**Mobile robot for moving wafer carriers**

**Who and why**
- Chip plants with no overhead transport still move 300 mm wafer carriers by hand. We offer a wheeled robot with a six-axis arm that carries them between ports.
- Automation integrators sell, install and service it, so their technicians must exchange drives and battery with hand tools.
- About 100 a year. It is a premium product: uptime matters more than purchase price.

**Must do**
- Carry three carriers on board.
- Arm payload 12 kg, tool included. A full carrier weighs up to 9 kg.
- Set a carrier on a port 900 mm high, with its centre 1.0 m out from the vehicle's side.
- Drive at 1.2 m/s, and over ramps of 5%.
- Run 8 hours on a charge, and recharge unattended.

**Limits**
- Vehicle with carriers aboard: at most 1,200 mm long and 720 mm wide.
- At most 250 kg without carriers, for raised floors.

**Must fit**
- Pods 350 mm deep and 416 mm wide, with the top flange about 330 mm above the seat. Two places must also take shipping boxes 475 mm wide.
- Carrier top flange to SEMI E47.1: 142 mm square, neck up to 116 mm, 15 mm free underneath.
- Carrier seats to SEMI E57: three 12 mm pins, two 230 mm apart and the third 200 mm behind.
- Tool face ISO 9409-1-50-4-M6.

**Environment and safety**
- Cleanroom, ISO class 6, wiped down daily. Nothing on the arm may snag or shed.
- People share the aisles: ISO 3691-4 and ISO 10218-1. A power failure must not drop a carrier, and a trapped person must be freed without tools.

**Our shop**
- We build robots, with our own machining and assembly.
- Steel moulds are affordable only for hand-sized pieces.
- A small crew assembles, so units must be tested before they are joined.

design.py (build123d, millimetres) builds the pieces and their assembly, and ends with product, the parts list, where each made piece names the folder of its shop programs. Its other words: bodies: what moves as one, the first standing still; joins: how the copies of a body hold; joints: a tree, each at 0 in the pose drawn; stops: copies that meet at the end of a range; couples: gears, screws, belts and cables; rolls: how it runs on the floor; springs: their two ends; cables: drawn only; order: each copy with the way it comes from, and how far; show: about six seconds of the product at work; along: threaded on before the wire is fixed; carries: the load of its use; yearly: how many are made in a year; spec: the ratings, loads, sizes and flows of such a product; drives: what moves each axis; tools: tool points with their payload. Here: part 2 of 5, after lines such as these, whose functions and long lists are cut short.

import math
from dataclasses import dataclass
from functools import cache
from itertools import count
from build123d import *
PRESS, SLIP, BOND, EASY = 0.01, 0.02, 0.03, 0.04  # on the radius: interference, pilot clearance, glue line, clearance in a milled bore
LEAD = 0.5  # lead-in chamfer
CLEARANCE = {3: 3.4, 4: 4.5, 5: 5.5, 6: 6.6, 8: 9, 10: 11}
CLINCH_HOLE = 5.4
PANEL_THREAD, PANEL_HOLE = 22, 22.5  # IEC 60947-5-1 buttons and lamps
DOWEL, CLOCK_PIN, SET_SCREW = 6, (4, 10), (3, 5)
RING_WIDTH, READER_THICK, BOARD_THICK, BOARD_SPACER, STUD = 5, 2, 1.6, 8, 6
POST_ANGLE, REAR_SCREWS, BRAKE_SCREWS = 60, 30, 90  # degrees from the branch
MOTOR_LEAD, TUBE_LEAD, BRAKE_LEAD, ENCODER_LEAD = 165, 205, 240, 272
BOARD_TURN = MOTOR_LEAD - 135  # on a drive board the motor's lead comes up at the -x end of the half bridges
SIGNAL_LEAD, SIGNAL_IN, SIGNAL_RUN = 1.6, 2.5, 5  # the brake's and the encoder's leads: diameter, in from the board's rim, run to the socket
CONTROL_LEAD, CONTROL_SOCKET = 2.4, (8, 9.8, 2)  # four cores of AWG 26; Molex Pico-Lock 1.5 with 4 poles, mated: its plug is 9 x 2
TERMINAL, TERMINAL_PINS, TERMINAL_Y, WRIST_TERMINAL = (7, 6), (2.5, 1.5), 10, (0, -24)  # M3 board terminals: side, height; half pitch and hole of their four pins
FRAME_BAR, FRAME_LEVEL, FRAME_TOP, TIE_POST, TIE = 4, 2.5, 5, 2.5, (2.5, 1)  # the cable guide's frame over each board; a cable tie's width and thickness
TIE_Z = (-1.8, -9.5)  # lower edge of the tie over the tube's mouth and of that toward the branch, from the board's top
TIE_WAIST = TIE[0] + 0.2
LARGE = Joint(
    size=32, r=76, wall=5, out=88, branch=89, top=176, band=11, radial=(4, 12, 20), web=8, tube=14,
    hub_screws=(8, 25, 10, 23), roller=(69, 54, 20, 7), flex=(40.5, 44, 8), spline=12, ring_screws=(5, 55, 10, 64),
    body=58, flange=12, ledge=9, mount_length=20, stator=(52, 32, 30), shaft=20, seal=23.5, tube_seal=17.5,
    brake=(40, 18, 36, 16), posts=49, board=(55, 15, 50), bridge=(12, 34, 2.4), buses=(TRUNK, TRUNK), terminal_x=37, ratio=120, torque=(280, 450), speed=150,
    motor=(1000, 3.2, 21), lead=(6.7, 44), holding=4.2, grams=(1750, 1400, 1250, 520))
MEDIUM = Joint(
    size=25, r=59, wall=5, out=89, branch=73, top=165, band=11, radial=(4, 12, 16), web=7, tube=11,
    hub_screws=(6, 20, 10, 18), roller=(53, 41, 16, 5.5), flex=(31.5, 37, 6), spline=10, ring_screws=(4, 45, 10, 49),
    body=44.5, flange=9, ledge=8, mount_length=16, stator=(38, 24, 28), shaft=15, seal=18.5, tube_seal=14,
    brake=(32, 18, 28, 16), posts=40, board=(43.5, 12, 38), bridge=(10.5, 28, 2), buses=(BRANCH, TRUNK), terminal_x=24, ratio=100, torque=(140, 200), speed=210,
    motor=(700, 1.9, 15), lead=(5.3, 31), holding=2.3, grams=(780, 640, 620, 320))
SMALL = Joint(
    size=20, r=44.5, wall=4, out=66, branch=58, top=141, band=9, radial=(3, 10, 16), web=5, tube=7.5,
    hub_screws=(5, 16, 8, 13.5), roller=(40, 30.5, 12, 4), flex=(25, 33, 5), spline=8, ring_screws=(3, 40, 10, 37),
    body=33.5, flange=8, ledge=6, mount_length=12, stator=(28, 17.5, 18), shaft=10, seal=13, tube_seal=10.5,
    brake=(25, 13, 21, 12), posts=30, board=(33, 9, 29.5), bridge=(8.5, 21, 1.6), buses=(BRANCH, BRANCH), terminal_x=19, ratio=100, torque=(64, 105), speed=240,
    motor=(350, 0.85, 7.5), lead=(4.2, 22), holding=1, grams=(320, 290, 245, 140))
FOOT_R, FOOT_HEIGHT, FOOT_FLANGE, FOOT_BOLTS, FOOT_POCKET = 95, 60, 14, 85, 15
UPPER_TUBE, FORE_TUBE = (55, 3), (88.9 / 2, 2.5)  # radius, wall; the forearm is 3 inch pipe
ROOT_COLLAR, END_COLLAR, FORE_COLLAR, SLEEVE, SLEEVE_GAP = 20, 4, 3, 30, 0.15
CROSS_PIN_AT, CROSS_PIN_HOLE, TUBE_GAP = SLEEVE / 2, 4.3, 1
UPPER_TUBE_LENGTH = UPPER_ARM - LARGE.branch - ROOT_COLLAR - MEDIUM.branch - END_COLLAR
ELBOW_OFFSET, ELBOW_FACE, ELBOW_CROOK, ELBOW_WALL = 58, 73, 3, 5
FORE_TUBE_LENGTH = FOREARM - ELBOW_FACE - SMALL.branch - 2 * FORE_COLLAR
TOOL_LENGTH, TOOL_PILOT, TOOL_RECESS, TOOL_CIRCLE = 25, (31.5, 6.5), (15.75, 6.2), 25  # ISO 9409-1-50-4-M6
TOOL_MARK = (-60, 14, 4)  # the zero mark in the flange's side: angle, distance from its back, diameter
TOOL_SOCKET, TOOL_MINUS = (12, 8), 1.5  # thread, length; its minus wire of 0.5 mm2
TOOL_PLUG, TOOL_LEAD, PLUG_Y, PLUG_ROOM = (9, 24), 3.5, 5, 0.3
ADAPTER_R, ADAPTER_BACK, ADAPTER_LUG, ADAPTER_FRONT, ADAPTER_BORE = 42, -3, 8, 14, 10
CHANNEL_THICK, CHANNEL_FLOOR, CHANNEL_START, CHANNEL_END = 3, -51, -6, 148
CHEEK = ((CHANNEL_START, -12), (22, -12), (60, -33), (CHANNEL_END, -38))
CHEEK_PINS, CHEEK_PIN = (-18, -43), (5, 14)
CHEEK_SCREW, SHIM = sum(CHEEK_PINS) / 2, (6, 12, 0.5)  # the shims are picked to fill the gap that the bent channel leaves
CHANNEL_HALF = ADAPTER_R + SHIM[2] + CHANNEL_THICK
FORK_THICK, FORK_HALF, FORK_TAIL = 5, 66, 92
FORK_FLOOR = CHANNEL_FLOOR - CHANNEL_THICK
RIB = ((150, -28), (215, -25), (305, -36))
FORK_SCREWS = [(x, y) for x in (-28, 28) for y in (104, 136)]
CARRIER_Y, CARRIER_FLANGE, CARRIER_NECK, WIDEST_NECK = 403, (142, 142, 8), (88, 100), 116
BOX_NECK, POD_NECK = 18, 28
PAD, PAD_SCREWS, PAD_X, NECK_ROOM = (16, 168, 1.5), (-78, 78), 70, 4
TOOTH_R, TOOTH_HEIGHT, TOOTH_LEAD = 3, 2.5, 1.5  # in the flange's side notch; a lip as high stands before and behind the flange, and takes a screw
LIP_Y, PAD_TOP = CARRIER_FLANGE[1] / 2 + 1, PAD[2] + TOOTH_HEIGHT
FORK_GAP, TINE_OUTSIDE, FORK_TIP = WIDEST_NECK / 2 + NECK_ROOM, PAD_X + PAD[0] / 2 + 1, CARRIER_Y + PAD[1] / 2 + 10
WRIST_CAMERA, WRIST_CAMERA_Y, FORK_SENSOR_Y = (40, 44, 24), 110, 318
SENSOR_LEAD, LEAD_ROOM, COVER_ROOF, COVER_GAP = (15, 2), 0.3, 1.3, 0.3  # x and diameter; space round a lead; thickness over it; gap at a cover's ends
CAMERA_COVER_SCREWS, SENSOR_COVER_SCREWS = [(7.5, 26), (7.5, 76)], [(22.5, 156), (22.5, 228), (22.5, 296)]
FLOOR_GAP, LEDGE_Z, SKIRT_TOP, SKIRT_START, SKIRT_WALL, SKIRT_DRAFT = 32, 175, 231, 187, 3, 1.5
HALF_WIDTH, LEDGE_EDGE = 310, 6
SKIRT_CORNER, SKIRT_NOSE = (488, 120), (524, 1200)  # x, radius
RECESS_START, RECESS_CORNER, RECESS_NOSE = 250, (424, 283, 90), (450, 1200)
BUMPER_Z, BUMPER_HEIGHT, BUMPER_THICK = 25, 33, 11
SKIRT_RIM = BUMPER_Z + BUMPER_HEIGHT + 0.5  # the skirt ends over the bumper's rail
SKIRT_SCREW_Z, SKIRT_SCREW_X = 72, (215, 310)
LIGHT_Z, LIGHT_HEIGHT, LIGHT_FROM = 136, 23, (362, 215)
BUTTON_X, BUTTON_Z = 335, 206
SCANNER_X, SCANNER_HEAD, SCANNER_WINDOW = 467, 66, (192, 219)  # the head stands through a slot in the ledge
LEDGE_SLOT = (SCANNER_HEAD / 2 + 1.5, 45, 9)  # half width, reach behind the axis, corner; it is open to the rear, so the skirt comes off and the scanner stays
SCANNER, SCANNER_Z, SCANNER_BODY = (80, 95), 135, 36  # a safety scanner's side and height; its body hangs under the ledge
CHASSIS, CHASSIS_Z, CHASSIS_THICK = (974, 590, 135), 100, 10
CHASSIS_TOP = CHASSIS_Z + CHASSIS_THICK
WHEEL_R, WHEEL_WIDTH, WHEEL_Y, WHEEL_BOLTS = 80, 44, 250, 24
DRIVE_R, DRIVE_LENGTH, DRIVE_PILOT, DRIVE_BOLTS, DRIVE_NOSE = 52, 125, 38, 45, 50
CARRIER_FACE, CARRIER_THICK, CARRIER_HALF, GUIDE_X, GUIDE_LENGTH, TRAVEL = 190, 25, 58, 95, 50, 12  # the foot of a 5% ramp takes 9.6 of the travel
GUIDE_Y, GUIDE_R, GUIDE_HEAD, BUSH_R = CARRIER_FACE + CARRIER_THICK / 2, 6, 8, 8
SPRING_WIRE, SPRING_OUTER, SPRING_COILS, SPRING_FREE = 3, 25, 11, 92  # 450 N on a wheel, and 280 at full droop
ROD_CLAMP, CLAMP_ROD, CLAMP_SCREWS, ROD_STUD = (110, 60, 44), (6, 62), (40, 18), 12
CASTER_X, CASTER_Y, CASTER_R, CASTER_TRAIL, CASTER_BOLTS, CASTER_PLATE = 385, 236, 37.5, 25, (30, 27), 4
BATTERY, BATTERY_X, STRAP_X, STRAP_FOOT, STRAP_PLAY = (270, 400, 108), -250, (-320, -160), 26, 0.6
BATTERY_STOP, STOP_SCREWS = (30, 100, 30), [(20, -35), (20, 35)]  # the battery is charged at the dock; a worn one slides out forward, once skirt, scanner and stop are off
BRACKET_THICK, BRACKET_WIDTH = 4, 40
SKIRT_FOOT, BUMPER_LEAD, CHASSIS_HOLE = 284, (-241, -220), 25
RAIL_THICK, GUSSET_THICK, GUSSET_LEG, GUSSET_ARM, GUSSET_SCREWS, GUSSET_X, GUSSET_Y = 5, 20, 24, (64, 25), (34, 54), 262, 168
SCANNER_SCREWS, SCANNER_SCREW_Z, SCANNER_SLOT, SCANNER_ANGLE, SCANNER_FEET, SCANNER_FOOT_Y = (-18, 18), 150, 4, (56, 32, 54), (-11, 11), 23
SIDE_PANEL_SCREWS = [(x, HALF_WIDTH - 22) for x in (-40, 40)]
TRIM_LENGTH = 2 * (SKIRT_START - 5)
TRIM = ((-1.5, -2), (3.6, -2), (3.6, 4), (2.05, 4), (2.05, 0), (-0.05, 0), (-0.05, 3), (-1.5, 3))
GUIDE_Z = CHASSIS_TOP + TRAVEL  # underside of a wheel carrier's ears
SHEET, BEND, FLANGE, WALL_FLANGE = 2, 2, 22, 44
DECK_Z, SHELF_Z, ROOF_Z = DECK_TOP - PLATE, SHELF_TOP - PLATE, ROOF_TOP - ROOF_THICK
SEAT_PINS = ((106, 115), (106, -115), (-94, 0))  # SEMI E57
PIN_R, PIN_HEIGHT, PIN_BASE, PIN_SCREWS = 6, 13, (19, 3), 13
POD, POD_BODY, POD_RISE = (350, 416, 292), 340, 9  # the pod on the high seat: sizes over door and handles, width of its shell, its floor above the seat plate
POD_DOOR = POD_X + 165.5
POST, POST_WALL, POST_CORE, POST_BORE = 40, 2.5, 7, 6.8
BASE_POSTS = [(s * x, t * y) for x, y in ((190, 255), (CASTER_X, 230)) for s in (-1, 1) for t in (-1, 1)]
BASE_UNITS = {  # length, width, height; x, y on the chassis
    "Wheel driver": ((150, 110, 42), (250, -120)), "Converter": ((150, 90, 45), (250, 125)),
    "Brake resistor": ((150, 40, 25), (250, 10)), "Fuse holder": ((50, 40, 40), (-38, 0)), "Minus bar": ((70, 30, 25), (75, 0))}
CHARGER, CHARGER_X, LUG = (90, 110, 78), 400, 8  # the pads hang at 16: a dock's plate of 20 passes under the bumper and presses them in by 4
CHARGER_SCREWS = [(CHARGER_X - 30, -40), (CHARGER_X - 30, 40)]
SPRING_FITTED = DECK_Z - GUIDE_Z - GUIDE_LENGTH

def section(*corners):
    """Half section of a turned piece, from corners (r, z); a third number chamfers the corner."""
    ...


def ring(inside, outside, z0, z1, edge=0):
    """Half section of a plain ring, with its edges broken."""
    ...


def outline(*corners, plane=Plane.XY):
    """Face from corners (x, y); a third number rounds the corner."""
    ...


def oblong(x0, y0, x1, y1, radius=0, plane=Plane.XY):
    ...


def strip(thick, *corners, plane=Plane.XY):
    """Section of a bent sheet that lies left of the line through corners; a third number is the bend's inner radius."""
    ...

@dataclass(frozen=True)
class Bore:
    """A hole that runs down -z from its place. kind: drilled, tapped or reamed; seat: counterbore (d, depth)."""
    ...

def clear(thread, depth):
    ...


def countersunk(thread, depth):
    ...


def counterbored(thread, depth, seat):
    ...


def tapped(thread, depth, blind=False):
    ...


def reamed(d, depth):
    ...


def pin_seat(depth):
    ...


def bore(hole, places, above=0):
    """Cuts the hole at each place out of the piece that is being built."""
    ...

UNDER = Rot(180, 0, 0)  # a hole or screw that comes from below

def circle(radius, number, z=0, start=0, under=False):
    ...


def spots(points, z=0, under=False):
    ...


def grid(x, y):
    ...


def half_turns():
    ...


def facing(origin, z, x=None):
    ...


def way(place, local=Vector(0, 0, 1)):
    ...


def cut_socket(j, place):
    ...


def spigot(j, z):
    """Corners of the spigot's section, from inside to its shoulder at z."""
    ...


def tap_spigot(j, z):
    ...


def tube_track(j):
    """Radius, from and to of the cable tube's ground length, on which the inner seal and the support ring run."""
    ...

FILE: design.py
def set_place(radius):
    return Pos(radius, 0, RING_WIDTH / 2) * Rot(0, 90, 0)


@cache
def make_code_ring(seat, outside):
    with BuildPart() as code:
        revolve(ring(seat + SLIP, outside, 0, RING_WIDTH, 0.2), Axis.Z)
        bore(tapped(SET_SCREW[0], outside - seat + 0.5), [set_place(outside)])
    return code.part


def notches(j):
    """Angle, floor and width of the notches in the board's rim, through which the leads come up with their plugs on."""
    signal = j.board[0] - SIGNAL_IN - SIGNAL_RUN / 2
    return (MOTOR_LEAD, math.sqrt(2) * j.bridge[1] - j.lead[0] - 0.5, j.lead[0] + 2), (BRAKE_LEAD, signal, 4), (ENCODER_LEAD, signal, 4)


def board_rim(j, cuts):
    """The disc of the reader and of the drive board, with x toward the branch; the harness passes the flat."""
    outside, _, flat = j.board
    with BuildSketch(mode=Mode.PRIVATE) as rim:
        Circle(outside)
        with Locations((outside, 0)):
            Rectangle(2 * (outside - flat), 2 * outside, mode=Mode.SUBTRACT)
        for angle, floor, width in cuts:
            with PolarLocations(floor + 10, 1, angle):
                SlotOverall(20, width, mode=Mode.SUBTRACT)
    return rim.sketch.face()


@cache
def make_encoder_reader(j):
    rim = board_rim(j, notches(j)[:2])
    with BuildPart() as reader:
        extrude(rim, READER_THICK)
        revolve(ring(0, j.tube + 2, 0, READER_THICK), Axis.Z, mode=Mode.SUBTRACT)
        with Locations((0, j.shaft + 4, READER_THICK / 2)):
            Box(8, 2.5, READER_THICK + 1.2)
        bore(clear(3, READER_THICK), circle(j.posts, 3, READER_THICK, POST_ANGLE))
    return reader.part


@cache
def make_support_ring(j):
    """Its collar is shut in between the reader and the output's code ring."""
    inside, seat = tube_track(j)[0] + 0.1, j.tube + 2 + 5 * PRESS
    with BuildPart() as bush:
        revolve(section((inside, 0, 0.2), (seat, 0, 0.3), (seat, READER_THICK), (seat + 0.7, READER_THICK), (seat + 0.7, READER_THICK + 0.8),
                        (inside, READER_THICK + 0.8)), Axis.Z)
    return bush.part


@cache
def make_drive_board(j):
    rim = Rot(0, 0, -BOARD_TURN) * board_rim(j, notches(j))
    with BuildPart() as board:
        with BuildSketch():
            add(rim)
            Circle(j.board[1], mode=Mode.SUBTRACT)
            with PolarLocations(j.posts, 3, POST_ANGLE - BOARD_TURN):
                Circle(1.6, mode=Mode.SUBTRACT)
            with Locations(*[Rot(0, 0, -BOARD_TURN) * Pos(x, y) for x, y in j.terminals]):
                with Locations(*grid(TERMINAL_PINS[0], TERMINAL_PINS[0])):
                    Circle(TERMINAL_PINS[1] / 2, mode=Mode.SUBTRACT)
            with Locations(*j.phases):
                Circle(j.bridge[2] / 2, mode=Mode.SUBTRACT)
        extrude(amount=BOARD_THICK)
    return board.part


@cache
def make_socket(size):
    """A keyed right-angle header with its latched plug, which grips the wires."""
    length, width, height = size
    with BuildPart() as socket:
        extrude(oblong(0, -width / 2, length, width / 2, 0.5), height)
        extrude(oblong(1, -1.5, length - 1, 1.5, plane=Plane.XY.offset(height)), 1)
    return socket.part


@cache
def make_board_terminal():
    side, height = TERMINAL
    with BuildPart() as terminal:
        extrude(oblong(-side / 2, -side / 2, side / 2, side / 2, 0.5), height)
        bore(tapped(3, height), [Pos(0, 0, height)])
    return terminal.part


@cache
def make_lug(bus):
    """Its stud is the z axis, and its wire leaves along x."""
    width, length, barrel, thick = bus.lug
    with BuildPart() as lug:
        with BuildSketch():
            Circle(width / 2)
            Rectangle(length / 2 + 1, 0.6 * barrel, align=(Align.MIN, Align.CENTER))
            Circle(1.6, mode=Mode.SUBTRACT)
        extrude(amount=thick)
        with BuildSketch(Plane.YZ.offset(length / 2)):
            with Locations((0, barrel / 2 - 0.1)):
                Circle(barrel / 2)
        extrude(amount=length / 2)
    return lug.part


def guide_bars(j):
    """Middle lines of the cable guide's two bars, which run from post to post: past the board's hole, and along its flat."""
    x, y, _ = Vector(j.posts, 0).rotate(Axis.Z, POST_ANGLE)
    inner, outer = j.board[1] + 1 + FRAME_BAR / 2, j.riser - j.buses[1].back - TIE_POST - FRAME_BAR / 2
    return [(x, -y), (inner, -0.5 * y), (inner, 0.5 * y), (x, y)], [(x, -y), (outer, -0.55 * y), (outer, 0.55 * y), (x, y)]


def tie_places(j):
    """On the wires' line, with x toward the post: over the tube's mouth, and on the way down to the branch."""
    return Pos(0, 0, TIE_Z[0]), Pos(j.riser, 0, TIE_Z[1]) * Rot(0, 0, 180)


def tie_post(bus, place, *head):
    """Adds the post that a tie goes round, with a lip under the tie; head: the corners (y, z) of its right half above the tie."""
    right = [(bus.half + 0.8, -1), (bus.half + 0.8, -0.2), (bus.half, -0.2), (bus.half, TIE_WAIST), *head]
    face = outline(*right, *[(-y, z) for y, z in right[::-1]], plane=Plane.YZ.offset(bus.back))
    extrude(place * face, TIE_POST, dir=way(place, Vector(1, 0, 0)))


@cache
def make_cable_guide(j):
    """z = 0 is the board's top. It takes the harness's pull and twist to two of the board's posts, past the board and its terminals."""
    (inner, outer), (hub, bus), (mouth, riser) = guide_bars(j), j.buses, tie_places(j)
    neck, slot, wide, back = CONTROL_LEAD / 2, CONTROL_LEAD / 2 + 0.8, bus.half + 1.5, j.riser - bus.back - TIE_POST
    crotch, shoulder = TIE_WAIST + 0.7, -1 - TIE_Z[1]
    with BuildPart() as guide:
        with BuildSketch(Plane.XY.offset(FRAME_LEVEL)):
            for bar in (inner, outer):
                for a, b in zip(bar, bar[1:]):
                    SlotCenterPoint((Vector(a) + Vector(b)) / 2, b, FRAME_BAR)
            add(outline((hub.back, -neck), (inner[1][0], -FRAME_BAR), (inner[1][0], FRAME_BAR), (hub.back, neck)))
        extrude(amount=FRAME_TOP - FRAME_LEVEL)
        with Locations(inner[0], inner[-1]):
            Cylinder(3.5, FRAME_TOP, align=(Align.CENTER, Align.CENTER, Align.MIN))
        tie_post(hub, mouth, (neck, TIE_WAIST), (neck, FRAME_TOP - TIE_Z[0]))
        tie_post(bus, riser, (wide, TIE_WAIST), (wide, shoulder), (slot, shoulder), (slot, crotch))
        for side in (-1, 1):  # the control lead passes between these two legs
            extrude(oblong(back - TIE_POST, side * slot, back, side * wide, plane=Plane.XY.offset(FRAME_TOP)), TIE_Z[1] + crotch - FRAME_TOP)
        bore(clear(3, FRAME_TOP), spots([inner[0], inner[-1]], FRAME_TOP))
    return guide.part


@cache
def make_cable_tie(bus):
    """Drawn tight round the three wires and their post, with its tail cut off."""
    (width, thick), front, back = TIE, -bus.wire / 2, bus.back + TIE_POST
    loop = lambda out: outline((front - out, -bus.half - out, 1 + out), (back + out, -bus.half - out, out), (back + out, bus.half + out, out), (front - out, bus.half + out, 1 + out))
    with BuildPart() as tie:
        with BuildSketch():
            add(loop(thick))
            add(oblong(back, -2, back + 3.5, 2, 0.5))
            add(loop(0), mode=Mode.SUBTRACT)
        extrude(amount=width)
    return tie.part


# ---- Foot, links and tool flange
def foot_bolts(z):
    return circle(FOOT_BOLTS, 4, z, 45)


def foot_pockets():
    return circle(LARGE.neck + 0.5 + FOOT_POCKET, 8)


@cache
def make_foot():
    j, top = LARGE, FOOT_HEIGHT
    with BuildPart() as foot:
        revolve(section((j.socket - 4, 0, LEAD), (FOOT_R, 0, LEAD), (FOOT_R, FOOT_FLANGE), (j.neck, top - j.band - 1), (j.neck, top), (j.socket - 4, top)), Axis.Z)
        with BuildSketch(Plane.XY.offset(FOOT_FLANGE)):
            with Locations(*foot_pockets()):
                Circle(FOOT_POCKET)
        extrude(amount=top, mode=Mode.SUBTRACT)
        cut_socket(j, Pos(0, 0, top))
        bore(clear(10, FOOT_FLANGE), foot_bolts(FOOT_FLANGE))
        bore(Bore(DOWEL + 0.1, FOOT_FLANGE), [Pos(0, FOOT_BOLTS, FOOT_FLANGE)])
    return foot.part


def cross_pins(radius, *heights):
    return [place * Rot(0, 90, 0) for z in heights for place in circle(radius, 2, z)]


def tube_fitting(j, tube, *collar):
    """A spigot at one end, and at the other a sleeve that is bonded and pinned into the link's tube."""
    sleeve, length = tube[0] - tube[1] - SLEEVE_GAP, collar[-1][1]
    inside = min(sleeve - 3, j.spigot_bore)
    step = ((inside, 2), (j.spigot_bore, 2)) if inside < j.spigot_bore else ()
    with BuildPart() as fitting:
        revolve(section(*spigot(j, 0), *collar, (sleeve, length), (sleeve, length + SLEEVE, 1), (inside, length + SLEEVE, LEAD), *step), Axis.Z)
        tap_spigot(j, 0)
        bore(pin_seat(sleeve - inside + 0.5), cross_pins(sleeve, length + CROSS_PIN_AT), above=0.3)
    return fitting.part


@cache
def make_shoulder_fitting():
    r = LARGE.neck
    return tube_fitting(LARGE, UPPER_TUBE, (r, 0, 0.3), (r, 10, 2), (r - 11, 11), (UPPER_TUBE[0] + 3, ROOT_COLLAR - 1), (UPPER_TUBE[0] + 3, ROOT_COLLAR))


@cache
def make_elbow_fitting():
    return tube_fitting(MEDIUM, UPPER_TUBE, (MEDIUM.neck, 0, 0.3), (MEDIUM.neck, END_COLLAR, 1))


@cache
def make_forearm_fitting():
    return tube_fitting(SMALL, FORE_TUBE, (SMALL.r, 0, LEAD), (SMALL.r, FORE_COLLAR, 0.3))


def link_tube(size, length):
    """length: from collar to collar."""
    with BuildPart() as tube:
        revolve(ring(size[0] - size[1], size[0], TUBE_GAP, length - TUBE_GAP), Axis.Z)
        bore(Bore(CROSS_PIN_HOLE, size[1] + 0.5), cross_pins(size[0], CROSS_PIN_AT, length - CROSS_PIN_AT), above=0.3)
    return tube.part


@cache
def make_upper_arm_tube():
    return link_tube(UPPER_TUBE, UPPER_TUBE_LENGTH)


@cache
def make_forearm_tube():
    return link_tube(FORE_TUBE, FORE_TUBE_LENGTH)


ELBOW_SOCKETS = ((MEDIUM, UNDER), (SMALL, facing((ELBOW_FACE, 0, ELBOW_OFFSET), (1, 0, 0), (0, 0, 1))))


@cache
def elbow_body(inset, ends):
    """Circles fanned about the crook, from the J3 socket to the forearm's; ends: radius and extra length of each straight."""
    pivot = Vector(MEDIUM.neck + ELBOW_CROOK, 0, ELBOW_OFFSET - SMALL.neck - ELBOW_CROOK)
    with BuildPart() as body:
        for k in range(7):
            t, turn = k / 6, math.radians(15 * k)
            r = MEDIUM.neck + (SMALL.neck - MEDIUM.neck) * t * t * (3 - 2 * t)
            outward = Vector(-math.cos(turn), 0, math.sin(turn))
            with BuildSketch(Plane(pivot + outward * (r + ELBOW_CROOK), x_dir=outward, z_dir=(math.sin(turn), 0, math.cos(turn)))):
                Circle(r - inset)
        loft()
        for (_, place), straight, (radius, extra) in zip(ELBOW_SOCKETS, (pivot.Z, ELBOW_FACE - pivot.X), ends):
            with BuildSketch(Plane(place).offset(-straight)):
                Circle(radius)
            extrude(amount=straight + extra)
    return body.part


@cache
def make_elbow():
    with BuildPart() as elbow:
        add(elbow_body(0, ((MEDIUM.neck, 0), (SMALL.neck, 0))))
        add(elbow_body(ELBOW_WALL, ((MEDIUM.socket, 1), (SMALL.socket, 1))), mode=Mode.SUBTRACT)
        for j, place in ELBOW_SOCKETS:
            cut_socket(j, place)
    return elbow.part


def tool_socket_place():
    return Pos(0, 0, TOOL_RECESS[1] - TOOL_LENGTH) * UNDER


@cache
def make_tool_flange():
    """ISO 9409-1-50-4-M6 at z = -TOOL_LENGTH."""
    j, face = SMALL, -TOOL_LENGTH
    wall = TOOL_LENGTH - j.band - 1
    with BuildPart() as flange:
        revolve(section((0, 0), (j.neck, 0), (j.neck, face + TOOL_PILOT[1], 1), (TOOL_PILOT[0] - PRESS, face + TOOL_PILOT[1]),
                        (TOOL_PILOT[0] - PRESS, face, 1), (TOOL_RECESS[0], face, 1), (TOOL_RECESS[0], face + TOOL_RECESS[1]),
                        (0, face + TOOL_RECESS[1])), Axis.Z)
        cut_socket(j, Pos())
        bore(tapped(6, wall), circle(TOOL_CIRCLE, 4, face, 45, under=True))
        bore(reamed(DOWEL - 2 * PRESS, wall), circle(TOOL_CIRCLE, 1, face, under=True))
        bore(tapped(TOOL_SOCKET[0], wall - TOOL_RECESS[1]), [tool_socket_place()])
        bore(Bore(TOOL_MARK[2], 1, blind=True), [Rot(0, 0, TOOL_MARK[0]) * Pos(j.neck, 0, -TOOL_MARK[1]) * Rot(0, 90, 0)], above=0.3)
    return flange.part


@cache
def make_tool_socket():
    """z = 0 is the face that seals on the tool flange; the camera's plug is screwed in."""
    (thread, length), (plug, reach), height = TOOL_SOCKET, TOOL_PLUG, TOOL_RECESS[1] + PLUG_Y
    with BuildPart() as socket:
        with BuildSketch():
            RegularPolygon(7.5, 6, major_radius=False)
        extrude(amount=3)
        revolve(section((0, -length), (thread / 2, -length, LEAD), (thread / 2, 0), (plug / 2 + 0.5, 0), (plug / 2 + 0.5, height + plug / 2 + 0.5, 2), (0, height + plug / 2 + 0.5)), Axis.Z)
        with BuildSketch(Plane.YZ):
            with Locations((0, height)):
                Circle(plug / 2)
        extrude(amount=-reach)
    return socket.part


# ---- The fork
def adapter_bolts(y):
    return [facing((0, y, 0), (0, 1, 0), (0, 0, 1)) * place for place in circle(TOOL_CIRCLE, 4, 0, 45)]


def on_cheeks(x, *heights):
    middle = (ADAPTER_BACK + ADAPTER_LUG) / 2
    return [facing((side * x, middle, z), (side, 0, 0)) for side in (-1, 1) for z in heights]


def across(y):
    """The plane square to y, with x to the right and z up; it extrudes toward -y."""
    return Plane.XZ.offset(-y)


def adapter_plan():
    low = CHANNEL_FLOOR + 0.5
    return outline((-ADAPTER_R, low, 3), (ADAPTER_R, low, 3), (ADAPTER_R, ADAPTER_R, ADAPTER_R), (-ADAPTER_R, ADAPTER_R, ADAPTER_R), plane=across(ADAPTER_LUG))


@cache
def make_fork_adapter():
    with BuildPart() as adapter:
        with BuildSketch(across(ADAPTER_FRONT)):
            Circle(ADAPTER_R - 1)
        extrude(amount=ADAPTER_FRONT - ADAPTER_LUG)
        extrude(adapter_plan(), ADAPTER_LUG - ADAPTER_BACK)
        with BuildSketch(across(0)):
            Circle(TOOL_PILOT[0] + SLIP)
        extrude(amount=-ADAPTER_BACK, mode=Mode.SUBTRACT)
        half = TOOL_PLUG[0] / 2 + PLUG_ROOM
        extrude(oblong(-half, CHANNEL_FLOOR, half, 0, plane=across(PLUG_Y + half)), PLUG_Y + half - ADAPTER_BACK, mode=Mode.SUBTRACT)
        bore(Bore(2 * ADAPTER_BORE, ADAPTER_FRONT), [facing((0, 0, 0), (0, -1, 0))])
        bore(counterbored(6, ADAPTER_FRONT, 7), adapter_bolts(ADAPTER_FRONT))
        bore(Bore(DOWEL + 0.1, ADAPTER_FRONT), [facing((0, ADAPTER_FRONT, TOOL_CIRCLE), (0, 1, 0))])
        bore(tapped(6, 10.5, blind=True), on_cheeks(ADAPTER_R, CHEEK_SCREW))
        bore(Bore(CHEEK_PIN[0], CHEEK_PIN[1] - CHANNEL_THICK, blind=True), on_cheeks(ADAPTER_R, *CHEEK_PINS))
    return adapter.part


@cache
def make_shim():
    with BuildPart() as shim:
        revolve(ring(SHIM[0] / 2 + 0.1, SHIM[1] / 2, 0, SHIM[2]), Axis.Z)
    return shim.part


@cache
def make_cheek_pin():
    d, length = CHEEK_PIN
    with BuildPart() as pin:
        revolve(ring(d / 2 - 0.9, d / 2 + 2 * PRESS, -length, 0, 0.3), Axis.Z)
    return pin.part


def camera_screws():
    return [(x, WRIST_CAMERA_Y) for x in (-12, 12)]


@cache
def make_fork_channel():
    t, half = CHANNEL_THICK, CHANNEL_HALF
    with BuildPart() as channel:
        extrude(strip(t, (-half, 0), (-half, FORK_FLOOR, t), (half, FORK_FLOOR, t), (half, 0), plane=across(CHANNEL_END)), CHANNEL_END - CHANNEL_START)
        extrude(outline(*CHEEK, (CHANNEL_END, 1), (CHANNEL_START, 1), plane=Plane.YZ), half, both=True, mode=Mode.SUBTRACT)
        bore(clear(6, t), on_cheeks(half, CHEEK_SCREW))
        bore(Bore(CHEEK_PIN[0], t), on_cheeks(half, *CHEEK_PINS))
        bore(clear(5, t), spots(FORK_SCREWS, CHANNEL_FLOOR))
        bore(clear(3, t), spots(camera_screws(), CHANNEL_FLOOR))
        bore(tapped(3, t), spots(CAMERA_COVER_SCREWS, CHANNEL_FLOOR))
    return channel.part


def pad_screws():
    return [(side * PAD_X, CARRIER_Y + y) for side in (-1, 1) for y in PAD_SCREWS]


@cache
def make_fork():
    t, under, flat = FORK_THICK, FORK_FLOOR - FORK_THICK, FORK_HALF - 2 * FORK_THICK - 1
    start, end, throat = RIB[0][0], RIB[-1][0], CARRIER_Y - FORK_GAP - 3
    with BuildPart() as fork:
        extrude(strip(t, (-FORK_HALF, 0), (-FORK_HALF, under, t), (FORK_HALF, under, t), (FORK_HALF, 0), plane=across(end)), end - start)
        extrude(outline(*RIB, (end, 1), (start, 1), plane=Plane.YZ), FORK_HALF, both=True, mode=Mode.SUBTRACT)
        right = [(ADAPTER_R, FORK_TAIL, 6), (flat, start - 6, 6), (flat, end + 7, 3), (TINE_OUTSIDE, end + 12, 6), (TINE_OUTSIDE, FORK_TIP, 5),
                 (FORK_GAP + 5, FORK_TIP, 3), (FORK_GAP, FORK_TIP - 9, 6), (FORK_GAP, throat, 5)]
        extrude(outline(*right, *[(-x, y, r) for x, y, r in right[::-1]], plane=Plane.XY.offset(under)), t)
        bore(clear(5, t), spots(FORK_SCREWS, under, under=True))
        bore(clear(3, t), spots(camera_screws(), under, under=True))
        bore(countersunk(3, t), [Pos(SENSOR_LEAD[0], FORK_SENSOR_Y, under) * UNDER])
        bore(tapped(3, t), spots(pad_screws() + SENSOR_COVER_SCREWS, FORK_FLOOR))
    return fork.part


@cache
def make_fork_pad():
    (width, length, height), top = PAD, PAD_TOP
    side = [(LIP_Y, height), (LIP_Y, top - TOOTH_LEAD), (LIP_Y + TOOTH_LEAD, top)]
    with BuildPart() as pad:
        extrude(oblong(-width / 2, -length / 2, width / 2, length / 2, 3), top)
        extrude(outline(*side, *[(-y, z) for y, z in side[::-1]], plane=Plane.YZ), width, both=True, mode=Mode.SUBTRACT)
        revolve(section((0, height), (TOOTH_R, height), (TOOTH_R, top, TOOTH_LEAD), (0, top)), Axis.Z)
        bore(countersunk(3, top), spots([(0, y) for y in PAD_SCREWS], top))
    return pad.part


@cache
def make_wrist_camera():
    width, length, height = WRIST_CAMERA
    with BuildPart() as camera:
        extrude(oblong(-width / 2, -length / 2, width / 2, length / 2, 3), height)
        chamfer(camera.edges().group_by(Axis.Z)[-1], 2)
        with Locations(facing((0, length / 2, height / 2), (0, 1, 0))):
            Cylinder(9, 20)
            Cylinder(10.5, 8)
        bore(tapped(3, 6, blind=True), spots([(x, 0) for x, _ in camera_screws()], under=True))
    return camera.part


@cache
def make_fork_sensor():
    with BuildPart() as sensor:
        extrude(oblong(-7, -12, 7, 12, 2), 9)
        bore(tapped(3, 6, blind=True), [UNDER])
    return sensor.part


def lead_level(d):
    """Height of the middle of a lead on the fork."""
    return CHANNEL_FLOOR + LEAD_ROOM + d / 2


def cover_top(d):
    return CHANNEL_FLOOR + d + 2 * LEAD_ROOM + COVER_ROOF


def lead_cover(plan, floor, x, d, screws):
    """A bar with this outline, and a groove under it for the lead at x."""
    top, half = cover_top(d), d / 2 + LEAD_ROOM
    with BuildPart() as cover:
        extrude(outline(*plan, plane=Plane.XY.offset(floor)), top - floor)
        chamfer(cover.edges().group_by(Axis.Z)[-1], 0.5)
        extrude(oblong(x - half, 0, x + half, FORK_SENSOR_Y, plane=Plane.XY.offset(floor)), top - COVER_ROOF - floor, mode=Mode.SUBTRACT)
        bore(countersunk(3, top - floor), spots(screws, top))
    return cover.part


@cache
def make_camera_lead_cover():
    start, end = ADAPTER_FRONT + COVER_GAP, WRIST_CAMERA_Y - WRIST_CAMERA[1] / 2 - COVER_GAP
    return lead_cover([(-4.6, start, 2), (12, start, 2), (12, end, 2), (-4.6, end, 2)], CHANNEL_FLOOR, 0, TOOL_LEAD, CAMERA_COVER_SCREWS)


@cache
def make_sensor_lead_cover():
    """It is narrow between the camera's lens and a lock nut, and steps down from the channel to the blade."""
    (x, d), start, end = SENSOR_LEAD, WRIST_CAMERA_Y + WRIST_CAMERA[1] / 2 + COVER_GAP, FORK_SENSOR_Y - 12 - COVER_GAP
    plan = [(x - 3.8, start, 2), (x + 3.8, start, 2), (x + 3.8, start + 12, 2), (x + 12, start + 12, 2), (x + 12, end, 2), (x - 3.8, end, 2)]
    with BuildPart() as cover:
        add(lead_cover(plan, FORK_FLOOR, x, d, SENSOR_COVER_SCREWS))
        extrude(oblong(0, WRIST_CAMERA_Y, 40, CHANNEL_END + COVER_GAP, plane=Plane.XY.offset(FORK_FLOOR)), CHANNEL_THICK + 0.2, mode=Mode.SUBTRACT)
    return cover.part


# ---- The carriers that the robot handles
@cache
def make_carrier_flange(neck):
    """z = 0 is the underside that the fork lifts."""
    width, length, thick = CARRIER_FLANGE
    with BuildPart() as flange:
        extrude(oblong(-width / 2, -length / 2, width / 2, length / 2, 8), thick)
        extrude(oblong(-CARRIER_NECK[0] / 2, -CARRIER_NECK[1] / 2, CARRIER_NECK[0] / 2, CARRIER_NECK[1] / 2, 6), -neck)
        with BuildSketch(Plane.XY.offset(thick)):
            RectangleRounded(width - 24, length - 24, 8)
            Circle(26, mode=Mode.SUBTRACT)
        extrude(amount=-3, mode=Mode.SUBTRACT)
        revolve(section((0, thick), (18, thick), (6, -6), (0, -6)), Axis.Z, mode=Mode.SUBTRACT)
        with BuildSketch(Plane.XY.offset(thick - 3)):
            with PolarLocations(42, 4):
                Rectangle(36, 3)
        extrude(amount=2)
        with BuildSketch():
            with Locations(*grid(30, length / 2), (width / 2, 0), (-width / 2, 0)):
                Rectangle(8, 8, rotation=45)
        extrude(amount=thick, mode=Mode.SUBTRACT)
    return flange.part


def tub(rows, inset=0):
    """Ruled body through rows (z, width, length, corner)."""
    faces = [oblong(inset - w / 2, inset - l / 2, w / 2 - inset, l / 2 - inset, r - inset, plane=Plane.XY.offset(z)) for z, w, l, r in rows]
    return Solid.make_loft([face.outer_wire() for face in faces], ruled=True)


def shipping_box(inset):
    lid, floor, valley = -12 - inset, -348 + inset, -BOX_NECK - inset
    with BuildPart() as box:
        add(tub(((floor, 376, 262, 35), (-180, 420, 285, 30), (-130, 430, 285, 26), (lid, 420, 266, 20)), inset))
        right = [(80 - inset, valley), (112 - inset / 2, valley - 8), (128 + inset, valley - 8), (142 + inset, 0)]
        extrude(outline(*right, *[(-x, z) for x, z in right[::-1]], plane=Plane.XZ), 200, both=True, mode=Mode.SUBTRACT)
        extrude(oblong(-92 - inset, -400, 92 + inset, -312 + inset, 8, plane=Plane.XZ), 200, both=True, mode=Mode.SUBTRACT)
        extrude(oblong(-45 - inset, -400, 45 + inset, -324 + inset, 6, plane=Plane.YZ), 250, both=True, mode=Mode.SUBTRACT)
        for side in (-1, 1):
            extrude(oblong(-88 - inset, -400, 88 + inset, -205 + inset, 20, plane=across(side * (150 - inset) + 30)), 60, mode=Mode.SUBTRACT)
            extrude(outline((-150 - inset, 0), (-125 - inset, -122 - inset, 8), (125 + inset, -122 - inset, 8), (150 + inset, 0), plane=across(side * (148 - inset) + 30)), 60, mode=Mode.SUBTRACT)
            extrude(oblong(-70 - inset, lid - 6, 70 + inset, 20, 4, plane=Plane.YZ.offset(side * (205 - inset) - 30)), 60, mode=Mode.SUBTRACT)
    return box.part


@cache
def make_shipping_box():
    """z = 0 is the underside of its top flange."""
    outside, inside = shipping_box(0), shipping_box(3)
    with BuildPart() as box:
        add(outside)
        add(tub(((-190, 440, 300, 34), (-164, 452, 308, 38), (-160, 475, 324, 42), (-142, 475, 324, 42), (-138, 458, 312, 38), (-126, 440, 294, 30))))
        extrude(outline((-55, -162), (-40, -225, 8), (40, -225, 8), (55, -162), plane=Plane.YZ), 229, both=True)  # the lid's two latches
        add(inside, mode=Mode.SUBTRACT)
        floor, sockets = outside.bounding_box().min.Z, [(-y, x) for x, y in SEAT_PINS]  # SEMI E57
        for (x, y), height in zip(sockets, (10, 10, 38)):
            with Locations((x, y, floor)):
                Cylinder(11, height, align=(Align.CENTER, Align.CENTER, Align.MIN))
        bore(Bore(2 * PIN_R + 3, PIN_BASE[1] + PIN_HEIGHT - POD_RISE), spots(sockets, floor, under=True))
        bore(Bore(16, 5), spots([(-130, 70), (130, 70)], floor, under=True))  # breathers
    return box.part


@cache
def make_box_cassette():
    """The white cassette in the shipping box."""
    with BuildPart() as cassette:
        extrude(oblong(-170, -105, 170, 105, 8, plane=Plane.XY.offset(-309)), 278)
        extrude(oblong(-167, -102, 167, 102, 5, plane=Plane.XY.offset(-306)), 272, mode=Mode.SUBTRACT)
        extrude(oblong(-200, -120, 200, 120, plane=Plane.XY.offset(-306)), 150, mode=Mode.SUBTRACT)
        for x in (-70, 70):
            extrude(oblong(x - 1.5, -105, x + 1.5, 105, plane=Plane.XY.offset(-309)), 278)
        extrude(oblong(-200, -120, -72, 120, plane=Plane.XY.offset(-310)), 10, mode=Mode.SUBTRACT)
        extrude(oblong(72, -120, 200, 120, plane=Plane.XY.offset(-310)), 10, mode=Mode.SUBTRACT)
    return cassette.part


@cache
def make_pod():
    (length, handles, height), width = POD, POD_BODY
    front, back = POD_DOOR, POD_DOOR - length + 10
    with BuildPart() as pod:
        extrude(outline((back, -width / 2 + 30, 25), (back + 70, -width / 2, 40), (front, -width / 2, 8), (front, width / 2, 8), (back + 70, width / 2, 40),
                        (back, width / 2 - 30, 25)), height)
        extrude(oblong(-width / 2 - 16, 0, width / 2 + 16, height + 8, 14, plane=Plane.YZ.offset(front - 34)), 34)
        for y in (-120, 120):
            extrude(oblong(back - 10, y - 8, back + 20, y + 8, 3), height)
        for z in (85, 205):
            extrude(oblong(20, -handles / 2, front - 30, handles / 2, 8, plane=Plane.XY.offset(z)), 4)  # the side handles' rails
        extrude(outline((back + 3, -width / 2 + 32, 22), (back + 71, -width / 2 + 3, 37), (front - 20, -width / 2 + 3, 5), (front - 20, width / 2 - 3, 5),
                        (back + 71, width / 2 - 3, 37), (back + 3, width / 2 - 32, 22), plane=Plane.XY.offset(10)), height - 13, mode=Mode.SUBTRACT)
        bore(Bore(2 * PIN_R + 1, PIN_BASE[1] + PIN_HEIGHT - POD_RISE), spots(SEAT_PINS, under=True))
        bore(Bore(16, 11), spots([(-100, -90), (-100, 90)], under=True))  # breathers
    return pod.part


@cache
def make_pod_cassette():
    """The white wafer supports in the pod."""
    with BuildPart() as cassette:
        extrude(oblong(-70, -160, 110, 160, plane=Plane.XY.offset(10)), 268)
        extrude(oblong(-157, 13, 157, 275, plane=Plane.YZ), 200, both=True, mode=Mode.SUBTRACT)
    return cassette.part


# ---- The base
def leaning(z):
    """How far the drafted skirt stands in at height z."""
    return (z - FLOOR_GAP) * math.tan(math.radians(SKIRT_DRAFT))


def skirt_plan(inset, z, back=0):
    """Outline of the front skirt at z, inset from that of its lower edge, and closed at x = back."""
    (corner, r), (nose, bow) = SKIRT_CORNER, SKIRT_NOSE
    slant = math.atan2(nose - corner, HALF_WIDTH)
    x, y = corner - inset * (1 - math.sin(slant)) / math.cos(slant), HALF_WIDTH - inset
    return outline((back, y), (-x, y, r - inset), (inset / math.cos(slant) - nose, 0, bow - inset), (-x, -y, r - inset), (back, -y), plane=Plane.XY.offset(z))


def recess_corners():
    return Vector(-RECESS_START, leaning(LEDGE_Z) - HALF_WIDTH), Vector(-RECESS_CORNER[0], -RECESS_CORNER[1])


def recess_plan(inset, z):
    """Outline of the wall behind the scanner's ledge."""
    start, corner = recess_corners()
    side, front = (corner - start).normalized(), (Vector(-RECESS_NOSE[0], 0) - corner).normalized()
    inward = lambda way: Vector(way.Y, -way.X)
    tail = start + side * (start.X / -side.X) + inward(side) * inset
    bend = corner + (inward(side) + inward(front)) * (inset / (1 + side.dot(front)))
    r = RECESS_CORNER[2] - inset
    return outline((tail.X, -tail.Y), (bend.X, -bend.Y, r), (inset / front.Y - RECESS_NOSE[0], 0, RECESS_NOSE[1] - inset), (bend.X, bend.Y, r), (tail.X, tail.Y),
                   plane=Plane.XY.offset(z))


def skirt_body(inset, low, high):
    """The lower drum with its rounded ledge, and the wall that rises behind the ledge."""
    ledge, cove = LEDGE_Z - inset, 0.55 * inset
    drum = lambda inset: loft([skirt_plan(inset + leaning(z), z, -100) for z in (low, high)], ruled=True, mode=Mode.PRIVATE)
    rising = lambda *rows: loft([recess_plan(inset - out + leaning(z) - leaning(LEDGE_Z), z) for z, out in rows], ruled=True)
    with BuildPart() as wall:
        if inset:
            rising((ledge - 5, cove), (ledge, cove), (ledge + 2 * cove, -cove))
            add(drum(LEDGE_EDGE - 0.6), mode=Mode.INTERSECT)
        rising((ledge - 10, 0), (high + 5, 0))
        add(drum(inset), mode=Mode.INTERSECT)
    with BuildPart() as body:
        add(drum(inset))
        split(bisect_by=Plane.XY.offset(ledge), keep=Keep.BOTTOM)
        fillet(body.edges().group_by(Axis.Z)[-1].filter_by(lambda e: e.center().X < -101), LEDGE_EDGE - inset)
        add(wall.part)
    return body.part


def button_place():
    start, corner = recess_corners()
    side = (corner - start).normalized()
    out = Vector(-side.Y, side.X)
    spot = start + side * ((BUTTON_X + start.X) / -side.X) - out * (leaning(BUTTON_Z) - leaning(LEDGE_Z))
    return facing((spot.X, spot.Y, BUTTON_Z), (out.X, out.Y, math.tan(math.radians(SKIRT_DRAFT))))


def skirt_screws(inset=0):
    y, up = HALF_WIDTH - leaning(SKIRT_SCREW_Z), math.tan(math.radians(SKIRT_DRAFT))
    return [facing((-x, side * y, SKIRT_SCREW_Z), (0, side, up)) * Pos(0, 0, -inset) for x in SKIRT_SCREW_X for side in (-1, 1)]


def light_leads():
    y = HALF_WIDTH - leaning(LIGHT_Z + LIGHT_HEIGHT / 2)
    return [facing((-LIGHT_FROM[0] - 10, side * y, LIGHT_Z + LIGHT_HEIGHT / 2), (0, side, 0)) for side in (-1, 1)]

@cache
def make_skirt():
    with BuildPart() as skirt:
        add(skirt_body(0, SKIRT_RIM, SKIRT_TOP))
        add(skirt_body(SKIRT_WALL, SKIRT_RIM - 5, SKIRT_TOP + 5), mode=Mode.SUBTRACT)
        split(bisect_by=Plane.YZ.offset(-SKIRT_START), keep=Keep.BOTTOM)
        bore(clear(4, SKIRT_WALL + 0.5), skirt_screws())
        bore(Bore(6, SKIRT_WALL + 0.5), light_leads(), above=0.5)
        bore(Bore(PANEL_HOLE, SKIRT_WALL + 0.5), [button_place()], above=0.5)
        half, back, corner = LEDGE_SLOT
        extrude(oblong(-SCANNER_X - half, -half, back - SCANNER_X, half, corner, plane=Plane.XY.offset(LEDGE_Z - 15)), SKIRT_TOP, mode=Mode.SUBTRACT)
    return skirt.part


def gussets():
    """On the rail's inner face, with x inward: at the two sides and on the two straights of the nose, and last at its crown."""
    slant = math.atan2(SKIRT_NOSE[0] - SKIRT_CORNER[0], HALF_WIDTH)
    crown = SKIRT_NOSE[0] - SKIRT_NOSE[1] * (1 / math.cos(slant) - 1)
    outside = [Pos(-GUSSET_X, side * HALF_WIDTH) * Rot(0, 0, -90 * side) for side in (-1, 1)]
    outside += [Pos(GUSSET_Y * math.tan(slant) - SKIRT_NOSE[0], side * GUSSET_Y) * Rot(0, 0, -math.degrees(slant) * side) for side in (-1, 1)]
    return [place * Pos(RAIL_THICK, 0) for place in (*outside, Pos(0.1 - crown, 0))]


def gusset_thread():
    return facing((0, 0, BUMPER_Z + BUMPER_HEIGHT / 2), (-1, 0, 0))


def rail_screws():
    return [place * gusset_thread() * Pos(0, 0, RAIL_THICK) for place in gussets()[:-1]]


def gusset_screws(z):
    return spots([(x, 0) for x in GUSSET_SCREWS], z, under=True)


@cache
def make_gusset():
    (reach, depth), top, rail_top = GUSSET_ARM, CHASSIS_Z, BUMPER_Z + BUMPER_HEIGHT
    with BuildPart() as gusset:
        extrude(outline((0, BUMPER_Z), (GUSSET_LEG, BUMPER_Z, 3), (GUSSET_LEG, top - depth, 3), (reach, top - depth, 3), (reach, top), (8, top), (0, rail_top), plane=Plane.XZ),
                GUSSET_THICK / 2, both=True)
        bore(clear(6, depth), gusset_screws(top - depth))
        bore(tapped(5, GUSSET_LEG), [gusset_thread()])
    return gusset.part


def bumper_lead():
    return facing((BUMPER_LEAD[0], -HALF_WIDTH, BUMPER_Z + BUMPER_HEIGHT / 2), (0, -1, 0))


@cache
def make_bumper_rail():
    with BuildPart() as rail:
        extrude(skirt_plan(0, BUMPER_Z, -SKIRT_START), BUMPER_HEIGHT)
        extrude(skirt_plan(RAIL_THICK, BUMPER_Z), BUMPER_HEIGHT, mode=Mode.SUBTRACT)
        bore(countersunk(5, RAIL_THICK), rail_screws())
        bore(Bore(8, RAIL_THICK), [bumper_lead()])
    return rail.part


@cache
def make_bumper():
    with BuildPart() as bumper:
        extrude(skirt_plan(-BUMPER_THICK, BUMPER_Z, 4 - SKIRT_START), BUMPER_HEIGHT)
        fillet([e for e in bumper.edges() if e.bounding_box().size.Z < 1], 8)
        extrude(skirt_plan(-BOND, BUMPER_Z), BUMPER_HEIGHT, mode=Mode.SUBTRACT)
    return bumper.part


@cache
def make_corner_light():
    low, high = LIGHT_Z, LIGHT_Z + LIGHT_HEIGHT
    with BuildPart() as light:
        loft([skirt_plan(leaning(z) - 2, z) for z in (low, high)], ruled=True)
        loft([skirt_plan(leaning(z) - 0.03, z, 1) for z in (low - 1, high + 1)], ruled=True, mode=Mode.SUBTRACT)
        extrude(oblong(-600, -400, -LIGHT_FROM[0], -LIGHT_FROM[1]), high + 1, mode=Mode.INTERSECT)
    return light.part


@cache
def make_other_corner_light():
    with BuildPart() as light:
        mirror(make_corner_light(), Plane.XZ)
    return light.part


def scanner_sides():
    """On the foot of each of the scanner's two angles, with y away from the scanner."""
    return [Pos(-SCANNER_X, 0, CHASSIS_TOP) * turn * Pos(0, SCANNER[0] / 2) for turn in half_turns()]


def scanner_screws(y=0):
    """In an angle's frame."""
    return [facing((x, y, SCANNER_SCREW_Z - CHASSIS_TOP), (0, 1, 0), (0, 0, 1)) for x in SCANNER_SCREWS]


def scanner_threads():
    return [Pos(SCANNER_X, 0) * side * screw for side in scanner_sides() for screw in scanner_screws()]


def scanner_feet(z=0):
    return [side * Pos(x, SCANNER_FOOT_Y, z) for side in scanner_sides() for x in SCANNER_FEET]


@cache
def make_scanner():
    (side, height), half, (sill, lintel) = SCANNER, SCANNER_HEAD / 2, SCANNER_WINDOW
    level = Plane.XY.offset
    with BuildPart() as scanner:
        extrude(oblong(-side / 2, -side / 2, side / 2, side / 2, 10, plane=level(SCANNER_Z)), SCANNER_BODY)
        extrude(oblong(-half, -half, half, half, 12, plane=level(SCANNER_Z)), sill - SCANNER_Z)
        extrude(oblong(half - 9, 2 - half, half, half - 2, 2, plane=level(sill)), lintel - sill)
        extrude(oblong(2 - half, 2 - half, half, half - 2, 14, plane=level(lintel)), SCANNER_Z + height - lintel)
        bore(tapped(5, 8, blind=True), scanner_threads())
    return scanner.part


@cache
def make_scanner_window():
    half, (sill, lintel) = SCANNER_HEAD / 2, SCANNER_WINDOW
    with BuildPart() as window:
        revolve(section((0, sill), (half - 2, sill), (half - 3, lintel), (0, lintel)), Axis.Z)
        split(bisect_by=Plane.YZ.offset(half - 9), keep=Keep.BOTTOM)
    return window.part


@cache
def make_scanner_bracket():
    (length, foot, height), t = SCANNER_ANGLE, BRACKET_THICK
    with BuildPart() as bracket:
        extrude(strip(t, (0, height), (0, 0, t), (foot, 0), plane=Plane.YZ), length / 2, both=True)
        for place in scanner_screws():
            with BuildSketch(Plane(place)):
                SlotCenterToCenter(SCANNER_SLOT, CLEARANCE[5])
            extrude(amount=t, mode=Mode.SUBTRACT)
        bore(clear(5, t), spots([(x, SCANNER_FOOT_Y) for x in SCANNER_FEET], t))
    return bracket.part


@cache
def make_skirt_bracket():
    t, face = BRACKET_THICK, lambda z: HALF_WIDTH - SKIRT_WALL - leaning(z)
    with BuildPart() as bracket:
        extrude(strip(t, (face(SKIRT_RIM + 2), SKIRT_RIM + 2), (face(CHASSIS_Z), CHASSIS_Z, t), (SKIRT_FOOT - 8, CHASSIS_Z), plane=Plane.YZ), BRACKET_WIDTH / 2, both=True)
        bore(tapped(4, t + 0.1), [Pos(SKIRT_SCREW_X[0], 0, 0) * skirt_screws(SKIRT_WALL - 0.05)[1]])
        bore(clear(6, t), [Pos(0, SKIRT_FOOT, CHASSIS_Z)])  # wide, so that the skirt can be set
    return bracket.part


@cache
def make_side_panel():
    low, top = FLOOR_GAP + 3, HALF_WIDTH - leaning(DECK_Z)
    with BuildPart() as panel:
        extrude(strip(SHEET, (HALF_WIDTH - leaning(low), low), (top, DECK_Z, BEND), (top - 28, DECK_Z), plane=Plane.YZ), SKIRT_START - 1.5, both=True)
        bore(Bore(CLINCH_HOLE, SHEET), spots(SIDE_PANEL_SCREWS, DECK_Z))
    return panel.part


@cache
def make_edge_trim():
    with BuildPart() as trim:
        extrude(outline(*TRIM, plane=Plane.YZ), TRIM_LENGTH / 2, both=True)
    return trim.part


def strap_screws():
    return [(x, side * (BATTERY[1] / 2 + STRAP_FOOT - 8)) for x in STRAP_X for side in (-1, 1)]


def battery_stops(z=0):
    return [Pos(BATTERY_X, 0, z) * Rot(0, 0, turn) * Pos(BATTERY[0] / 2, 0) for turn in (0, 180)]


def stop_screws():
    return [tuple((place * Pos(*spot)).position)[:2] for place in battery_stops() for spot in STOP_SCREWS]


def caster_screws():
    return [(x + dx, y + dy) for x, y in grid(CASTER_X, CASTER_Y) for dx, dy in grid(*CASTER_BOLTS)]


def base_unit_screws():
    return [(x + side * (size[0] / 2 + LUG), y) for size, (x, y) in BASE_UNITS.values() for side in (-1, 1)]


def skirt_feet():
    return [spot for x in SKIRT_SCREW_X for spot in grid(x, SKIRT_FOOT)]


def chassis_holes():
    return [(CHARGER_X, 0), BUMPER_LEAD, (-BUMPER_LEAD[0], -BUMPER_LEAD[1])]


@cache
def make_chassis_plate():
    with BuildPart() as plate:
        with BuildSketch():
            RectangleRounded(*CHASSIS)
            for side in (1, -1):
                near, step, wide = CARRIER_FACE - DRIVE_LENGTH - 25, WHEEL_Y - WHEEL_WIDTH / 2 - 6, WHEEL_R + 4  # open to the side: the wheel comes off there
                half = [(CARRIER_HALF + 7, near, 8), (CARRIER_HALF + 7, step, 3), (wide, step, 3), (wide, HALF_WIDTH, 0)]
                add(outline(*[(x, side * y, r) for x, y, r in half + [(-x, y, r) for x, y, r in half[::-1]]]), mode=Mode.SUBTRACT)
        extrude(amount=CHASSIS_THICK)
        bore(countersunk(8, CHASSIS_THICK), spots(BASE_POSTS, under=True))
        bore(clear(6, CHASSIS_THICK), spots(grid(GUIDE_X, GUIDE_Y), CHASSIS_THICK))
        bore(clear(5, CHASSIS_THICK), spots(CHARGER_SCREWS, CHASSIS_THICK))
        bore(Bore(CHASSIS_HOLE, CHASSIS_THICK), spots(chassis_holes(), CHASSIS_THICK))
        bore(tapped(8, CHASSIS_THICK), spots(caster_screws(), CHASSIS_THICK))
        bore(tapped(5, CHASSIS_THICK), spots(strap_screws() + stop_screws() + skirt_feet(), CHASSIS_THICK))
        bore(tapped(5, CHASSIS_THICK), [turn * place for turn in half_turns() for place in scanner_feet(CHASSIS_THICK - CHASSIS_TOP)])
        bore(tapped(6, CHASSIS_THICK), [turn * place * screw for turn in half_turns() for place in gussets() for screw in gusset_screws(0)])
        bore(tapped(4, CHASSIS_THICK), spots(base_unit_screws(), CHASSIS_THICK))
    return plate.part


def axle(y):
    """On the axis of the wheel at +y, looking outward."""
    return facing((0, y, WHEEL_R), (0, 1, 0), (1, 0, 0))


def drive_bolts():
    return circle(DRIVE_BOLTS, 6)


@cache
def make_wheel_carrier():
    ear, top, face = GUIDE_X + 15, GUIDE_Z + GUIDE_LENGTH, CARRIER_FACE + CARRIER_THICK
    half = [(CARRIER_HALF, WHEEL_R - CARRIER_HALF + 2, CARRIER_HALF - 4), (CARRIER_HALF, GUIDE_Z, 7), (ear, GUIDE_Z, 0), (ear, top, 0)]
    with BuildPart() as carrier:
        extrude(outline(*half, *[(-x, z, r) for x, z, r in half[::-1]], plane=across(face)), CARRIER_THICK)
        with BuildSketch(Plane(axle(CARRIER_FACE))):
            Circle(DRIVE_PILOT + SLIP)
        extrude(amount=CARRIER_THICK, mode=Mode.SUBTRACT)
        bore(counterbored(5, CARRIER_THICK, 8), [axle(face) * place for place in drive_bolts()])
        bore(reamed(2 * BUSH_R, GUIDE_LENGTH), spots([(-GUIDE_X, GUIDE_Y), (GUIDE_X, GUIDE_Y)], top))
        bore(tapped(8, ROD_STUD + 2, blind=True), [Pos(0, GUIDE_Y, top)])
    return carrier.part


@cache
def make_clamp_rod():
    r, length = CLAMP_ROD
    with BuildPart() as rod:
        revolve(section((0, -ROD_STUD), (4, -ROD_STUD, 0.8), (4, 0), (r, 0), (r, length, 1), (0, length)), Axis.Z)
        with BuildSketch(Plane.XY.offset(length)):
            RegularPolygon(3, 6, major_radius=False)
        extrude(amount=-6, mode=Mode.SUBTRACT)
    return rod.part


@cache
def make_rod_clamp():
    """z = 0 is the face that lies under the deck."""
    length, width, height = ROD_CLAMP
    with BuildPart() as clamp:
        extrude(oblong(-length / 2, -width / 2, length / 2, width / 2, 6), -height)
        bore(Bore(2 * CLAMP_ROD[0] + 0.2, height), [Pos()])
        bore(tapped(5, 12, blind=True), spots(grid(*CLAMP_SCREWS)))
    return clamp.part


def clamp_screws():
    return [(x, side * GUIDE_Y + y) for side in (-1, 1) for x, y in grid(*CLAMP_SCREWS)]


@cache
def make_guide_bush():
    with BuildPart() as bush:
        revolve(ring(GUIDE_R, BUSH_R + 3 * PRESS, 0, GUIDE_LENGTH, LEAD), Axis.Z)
    return bush.part


@cache
def make_guide_post():
    length, stop, r = DECK_Z - CHASSIS_TOP, GUIDE_LENGTH + 2 * TRAVEL, GUIDE_R - 0.05
    with BuildPart() as post:
        revolve(section((0, 0), (r, 0, LEAD), (r, stop), (GUIDE_HEAD, stop), (GUIDE_HEAD, length, LEAD), (0, length)), Axis.Z)
        bore(tapped(6, 12, blind=True), [UNDER, Pos(0, 0, length)])
    return post.part


@cache
def make_wheel_spring():
    with BuildPart() as spring:
        revolve(ring(SPRING_OUTER / 2 - SPRING_WIRE, SPRING_OUTER / 2, 0, SPRING_FITTED), Axis.Z)
    return spring.part


@cache
def make_wheel_drive():
    """z = 0 is its mounting face."""
    with BuildPart() as drive:
        revolve(section((0, -DRIVE_LENGTH), (40, -DRIVE_LENGTH, 3), (40, -95), (45, -95, 1), (45, -38), (DRIVE_R, -38, 2), (DRIVE_R, 0, LEAD), (DRIVE_PILOT, 0),
                        (DRIVE_PILOT, 30, LEAD), (25.05, 30), (25.05, 20), (30.05, 20), (30.05, 9.95), (0, 9.95)), Axis.Z)
        bore(tapped(5, 11, blind=True), drive_bolts())
    return drive.part


@cache
def make_wheel_drive_output():
    with BuildPart() as output:
        revolve(section((0, 10), (30, 10), (30, 19.95), (25, 19.95), (25, 31), (33, 31), (33, DRIVE_NOSE), (12, DRIVE_NOSE), (12, DRIVE_NOSE + 6, LEAD),
                        (0, DRIVE_NOSE + 6)), Axis.Z)
        bore(tapped(6, 12, blind=True), circle(WHEEL_BOLTS, 4, DRIVE_NOSE))
    return output.part


@cache
def make_wheel():
    """z = 0 is its middle plane."""
    half, seat = WHEEL_WIDTH / 2, CARRIER_FACE + DRIVE_NOSE - WHEEL_Y
    with BuildPart() as wheel:
        revolve(section((12.05, seat, LEAD), (52, seat), (58, -half), (WHEEL_R, -half, 3), (WHEEL_R, half, 3), (58, half), (52, seat + 10), (12.05, seat + 10)), Axis.Z)
        bore(clear(6, 10), circle(WHEEL_BOLTS, 4, seat + 10))
    return wheel.part


@cache
def make_caster_plate():
    with BuildPart() as plate:
        extrude(oblong(-CASTER_BOLTS[0] - 10, -CASTER_BOLTS[1] - 10, CASTER_BOLTS[0] + 10, CASTER_BOLTS[1] + 10, 8), -CASTER_PLATE)
        revolve(section((0, -CASTER_PLATE), (22, -CASTER_PLATE), (22, -9), (10, -9), (10, -13), (16, -13), (16, -16), (0, -16)), Axis.Z)
        bore(clear(8, CASTER_PLATE), spots(grid(*CASTER_BOLTS)))
    return plate.part


@cache
def make_caster_fork():
    drop = CASTER_R - CHASSIS_Z
    with BuildPart() as fork:
        revolve(section((10.05, -9.05), (22, -9.05), (26, -16), (26, -20), (16.05, -20), (16.05, -12.95), (10.05, -12.95)), Axis.Z)
        for y in (-15.1, 18.1):
            extrude(outline((-16, -18), (16, -18), (CASTER_TRAIL + 16, drop - 10, 8), (CASTER_TRAIL - 8, drop - 10, 8), plane=across(y)), 3)
        with Locations((CASTER_TRAIL, 0, drop)):
            Cylinder(5, 40, rotation=(90, 0, 0))
    return fork.part


@cache
def make_caster_wheel():
    with BuildPart() as wheel:
        revolve(section((5.05, -15), (12, -15), (14, -12), (27, -12), (28, -14), (CASTER_R, -14, 3), (CASTER_R, 14, 3), (28, 14), (27, 12), (14, 12), (12, 15), (5.05, 15)), Axis.Z)
    return wheel.part


@cache
def make_battery():
    length, width, height = BATTERY
    with BuildPart() as battery:
        Box(length, width, height, align=(Align.CENTER, Align.CENTER, Align.MIN))
        fillet(battery.edges(), 5)
        with Locations((length / 2, 0, 70)):
            Box(24, 60, 24)
    return battery.part


@cache
def make_battery_strap():
    y, top = BATTERY[1] / 2 + STRAP_PLAY, BATTERY[2] + STRAP_PLAY
    with BuildPart() as strap:
        extrude(strip(SHEET, (-y - STRAP_FOOT, 0), (-y, 0, BEND), (-y, top, BEND), (y, top, BEND), (y, 0, BEND), (y + STRAP_FOOT, 0), plane=Plane.YZ), 15, both=True)
        bore(clear(5, SHEET), spots([(0, y) for _, y in strap_screws()[:2]], SHEET))
    return strap.part


@cache
def make_battery_stop():
    (foot, width, height), t = BATTERY_STOP, BRACKET_THICK
    with BuildPart() as stop:
        extrude(strip(t, (0, height), (0, 0, t), (foot, 0), plane=Plane.XZ), width / 2, both=True)
        bore(clear(6, t), spots(STOP_SCREWS, t))  # wide, so that it is pushed against the battery
    return stop.part


@cache
def make_unit(size):
    """A bought electrical unit: a finned case on two lugs, with a terminal strip on the side toward -y."""
    length, width, height = size
    with BuildPart() as unit:
        extrude(oblong(-length / 2, -width / 2, length / 2, width / 2, 3), height)
        extrude(oblong(-length / 2 - 2 * LUG, -10, length / 2 + 2 * LUG, 10, 3), 2)
        extrude(oblong(8 - length / 2, -width / 2 - 8, length / 2 - 8, 0, plane=Plane.XY.offset(10)), 12)
        with BuildSketch(Plane.XY.offset(height)):
            with GridLocations(14, 0, length // 14 - 1, 1):
                Rectangle(6, width - 16)
        extrude(amount=-4, mode=Mode.SUBTRACT)
        bore(clear(4, 2), spots([(side * (length / 2 + LUG), 0) for side in (-1, 1)], 2))
    return unit.part


@cache
def make_charging_contacts():
    length, width, height = CHARGER
    with BuildPart() as block:
        extrude(oblong(-length / 2, -width / 2, length / 2, width / 2, 6), -height)
        for y in (-30, 30):
            extrude(oblong(-35, y - 12, 35, y + 12, 3, plane=Plane.XY.offset(-height)), -6)
        bore(tapped(5, 12, blind=True), spots([(x - CHARGER_X, y) for x, y in CHARGER_SCREWS]))
        revolve(ring(0, CHASSIS_HOLE / 2 + 2, -3, 0), Axis.Z, mode=Mode.SUBTRACT)  # its two leads come out of this well
    return block.part


# ---- The cabinet
def post_section():
    """Outline and voids of the frame's extrusion."""
    half, inner, core, web = POST / 2, POST / 2 - POST_WALL, POST_CORE, 1.8
    turned = lambda points: [[(Vector(p).rotate(Axis.Z, 90 * k).X, Vector(p).rotate(Axis.Z, 90 * k).Y) for p in points] for k in range(4)]
    rim = [p for corner in turned([(half, half - 1), (half - 1, half)]) for p in corner]
    return rim, turned([(core, web - core), (inner, web - inner), (inner, inner - web), (core, core - web)])
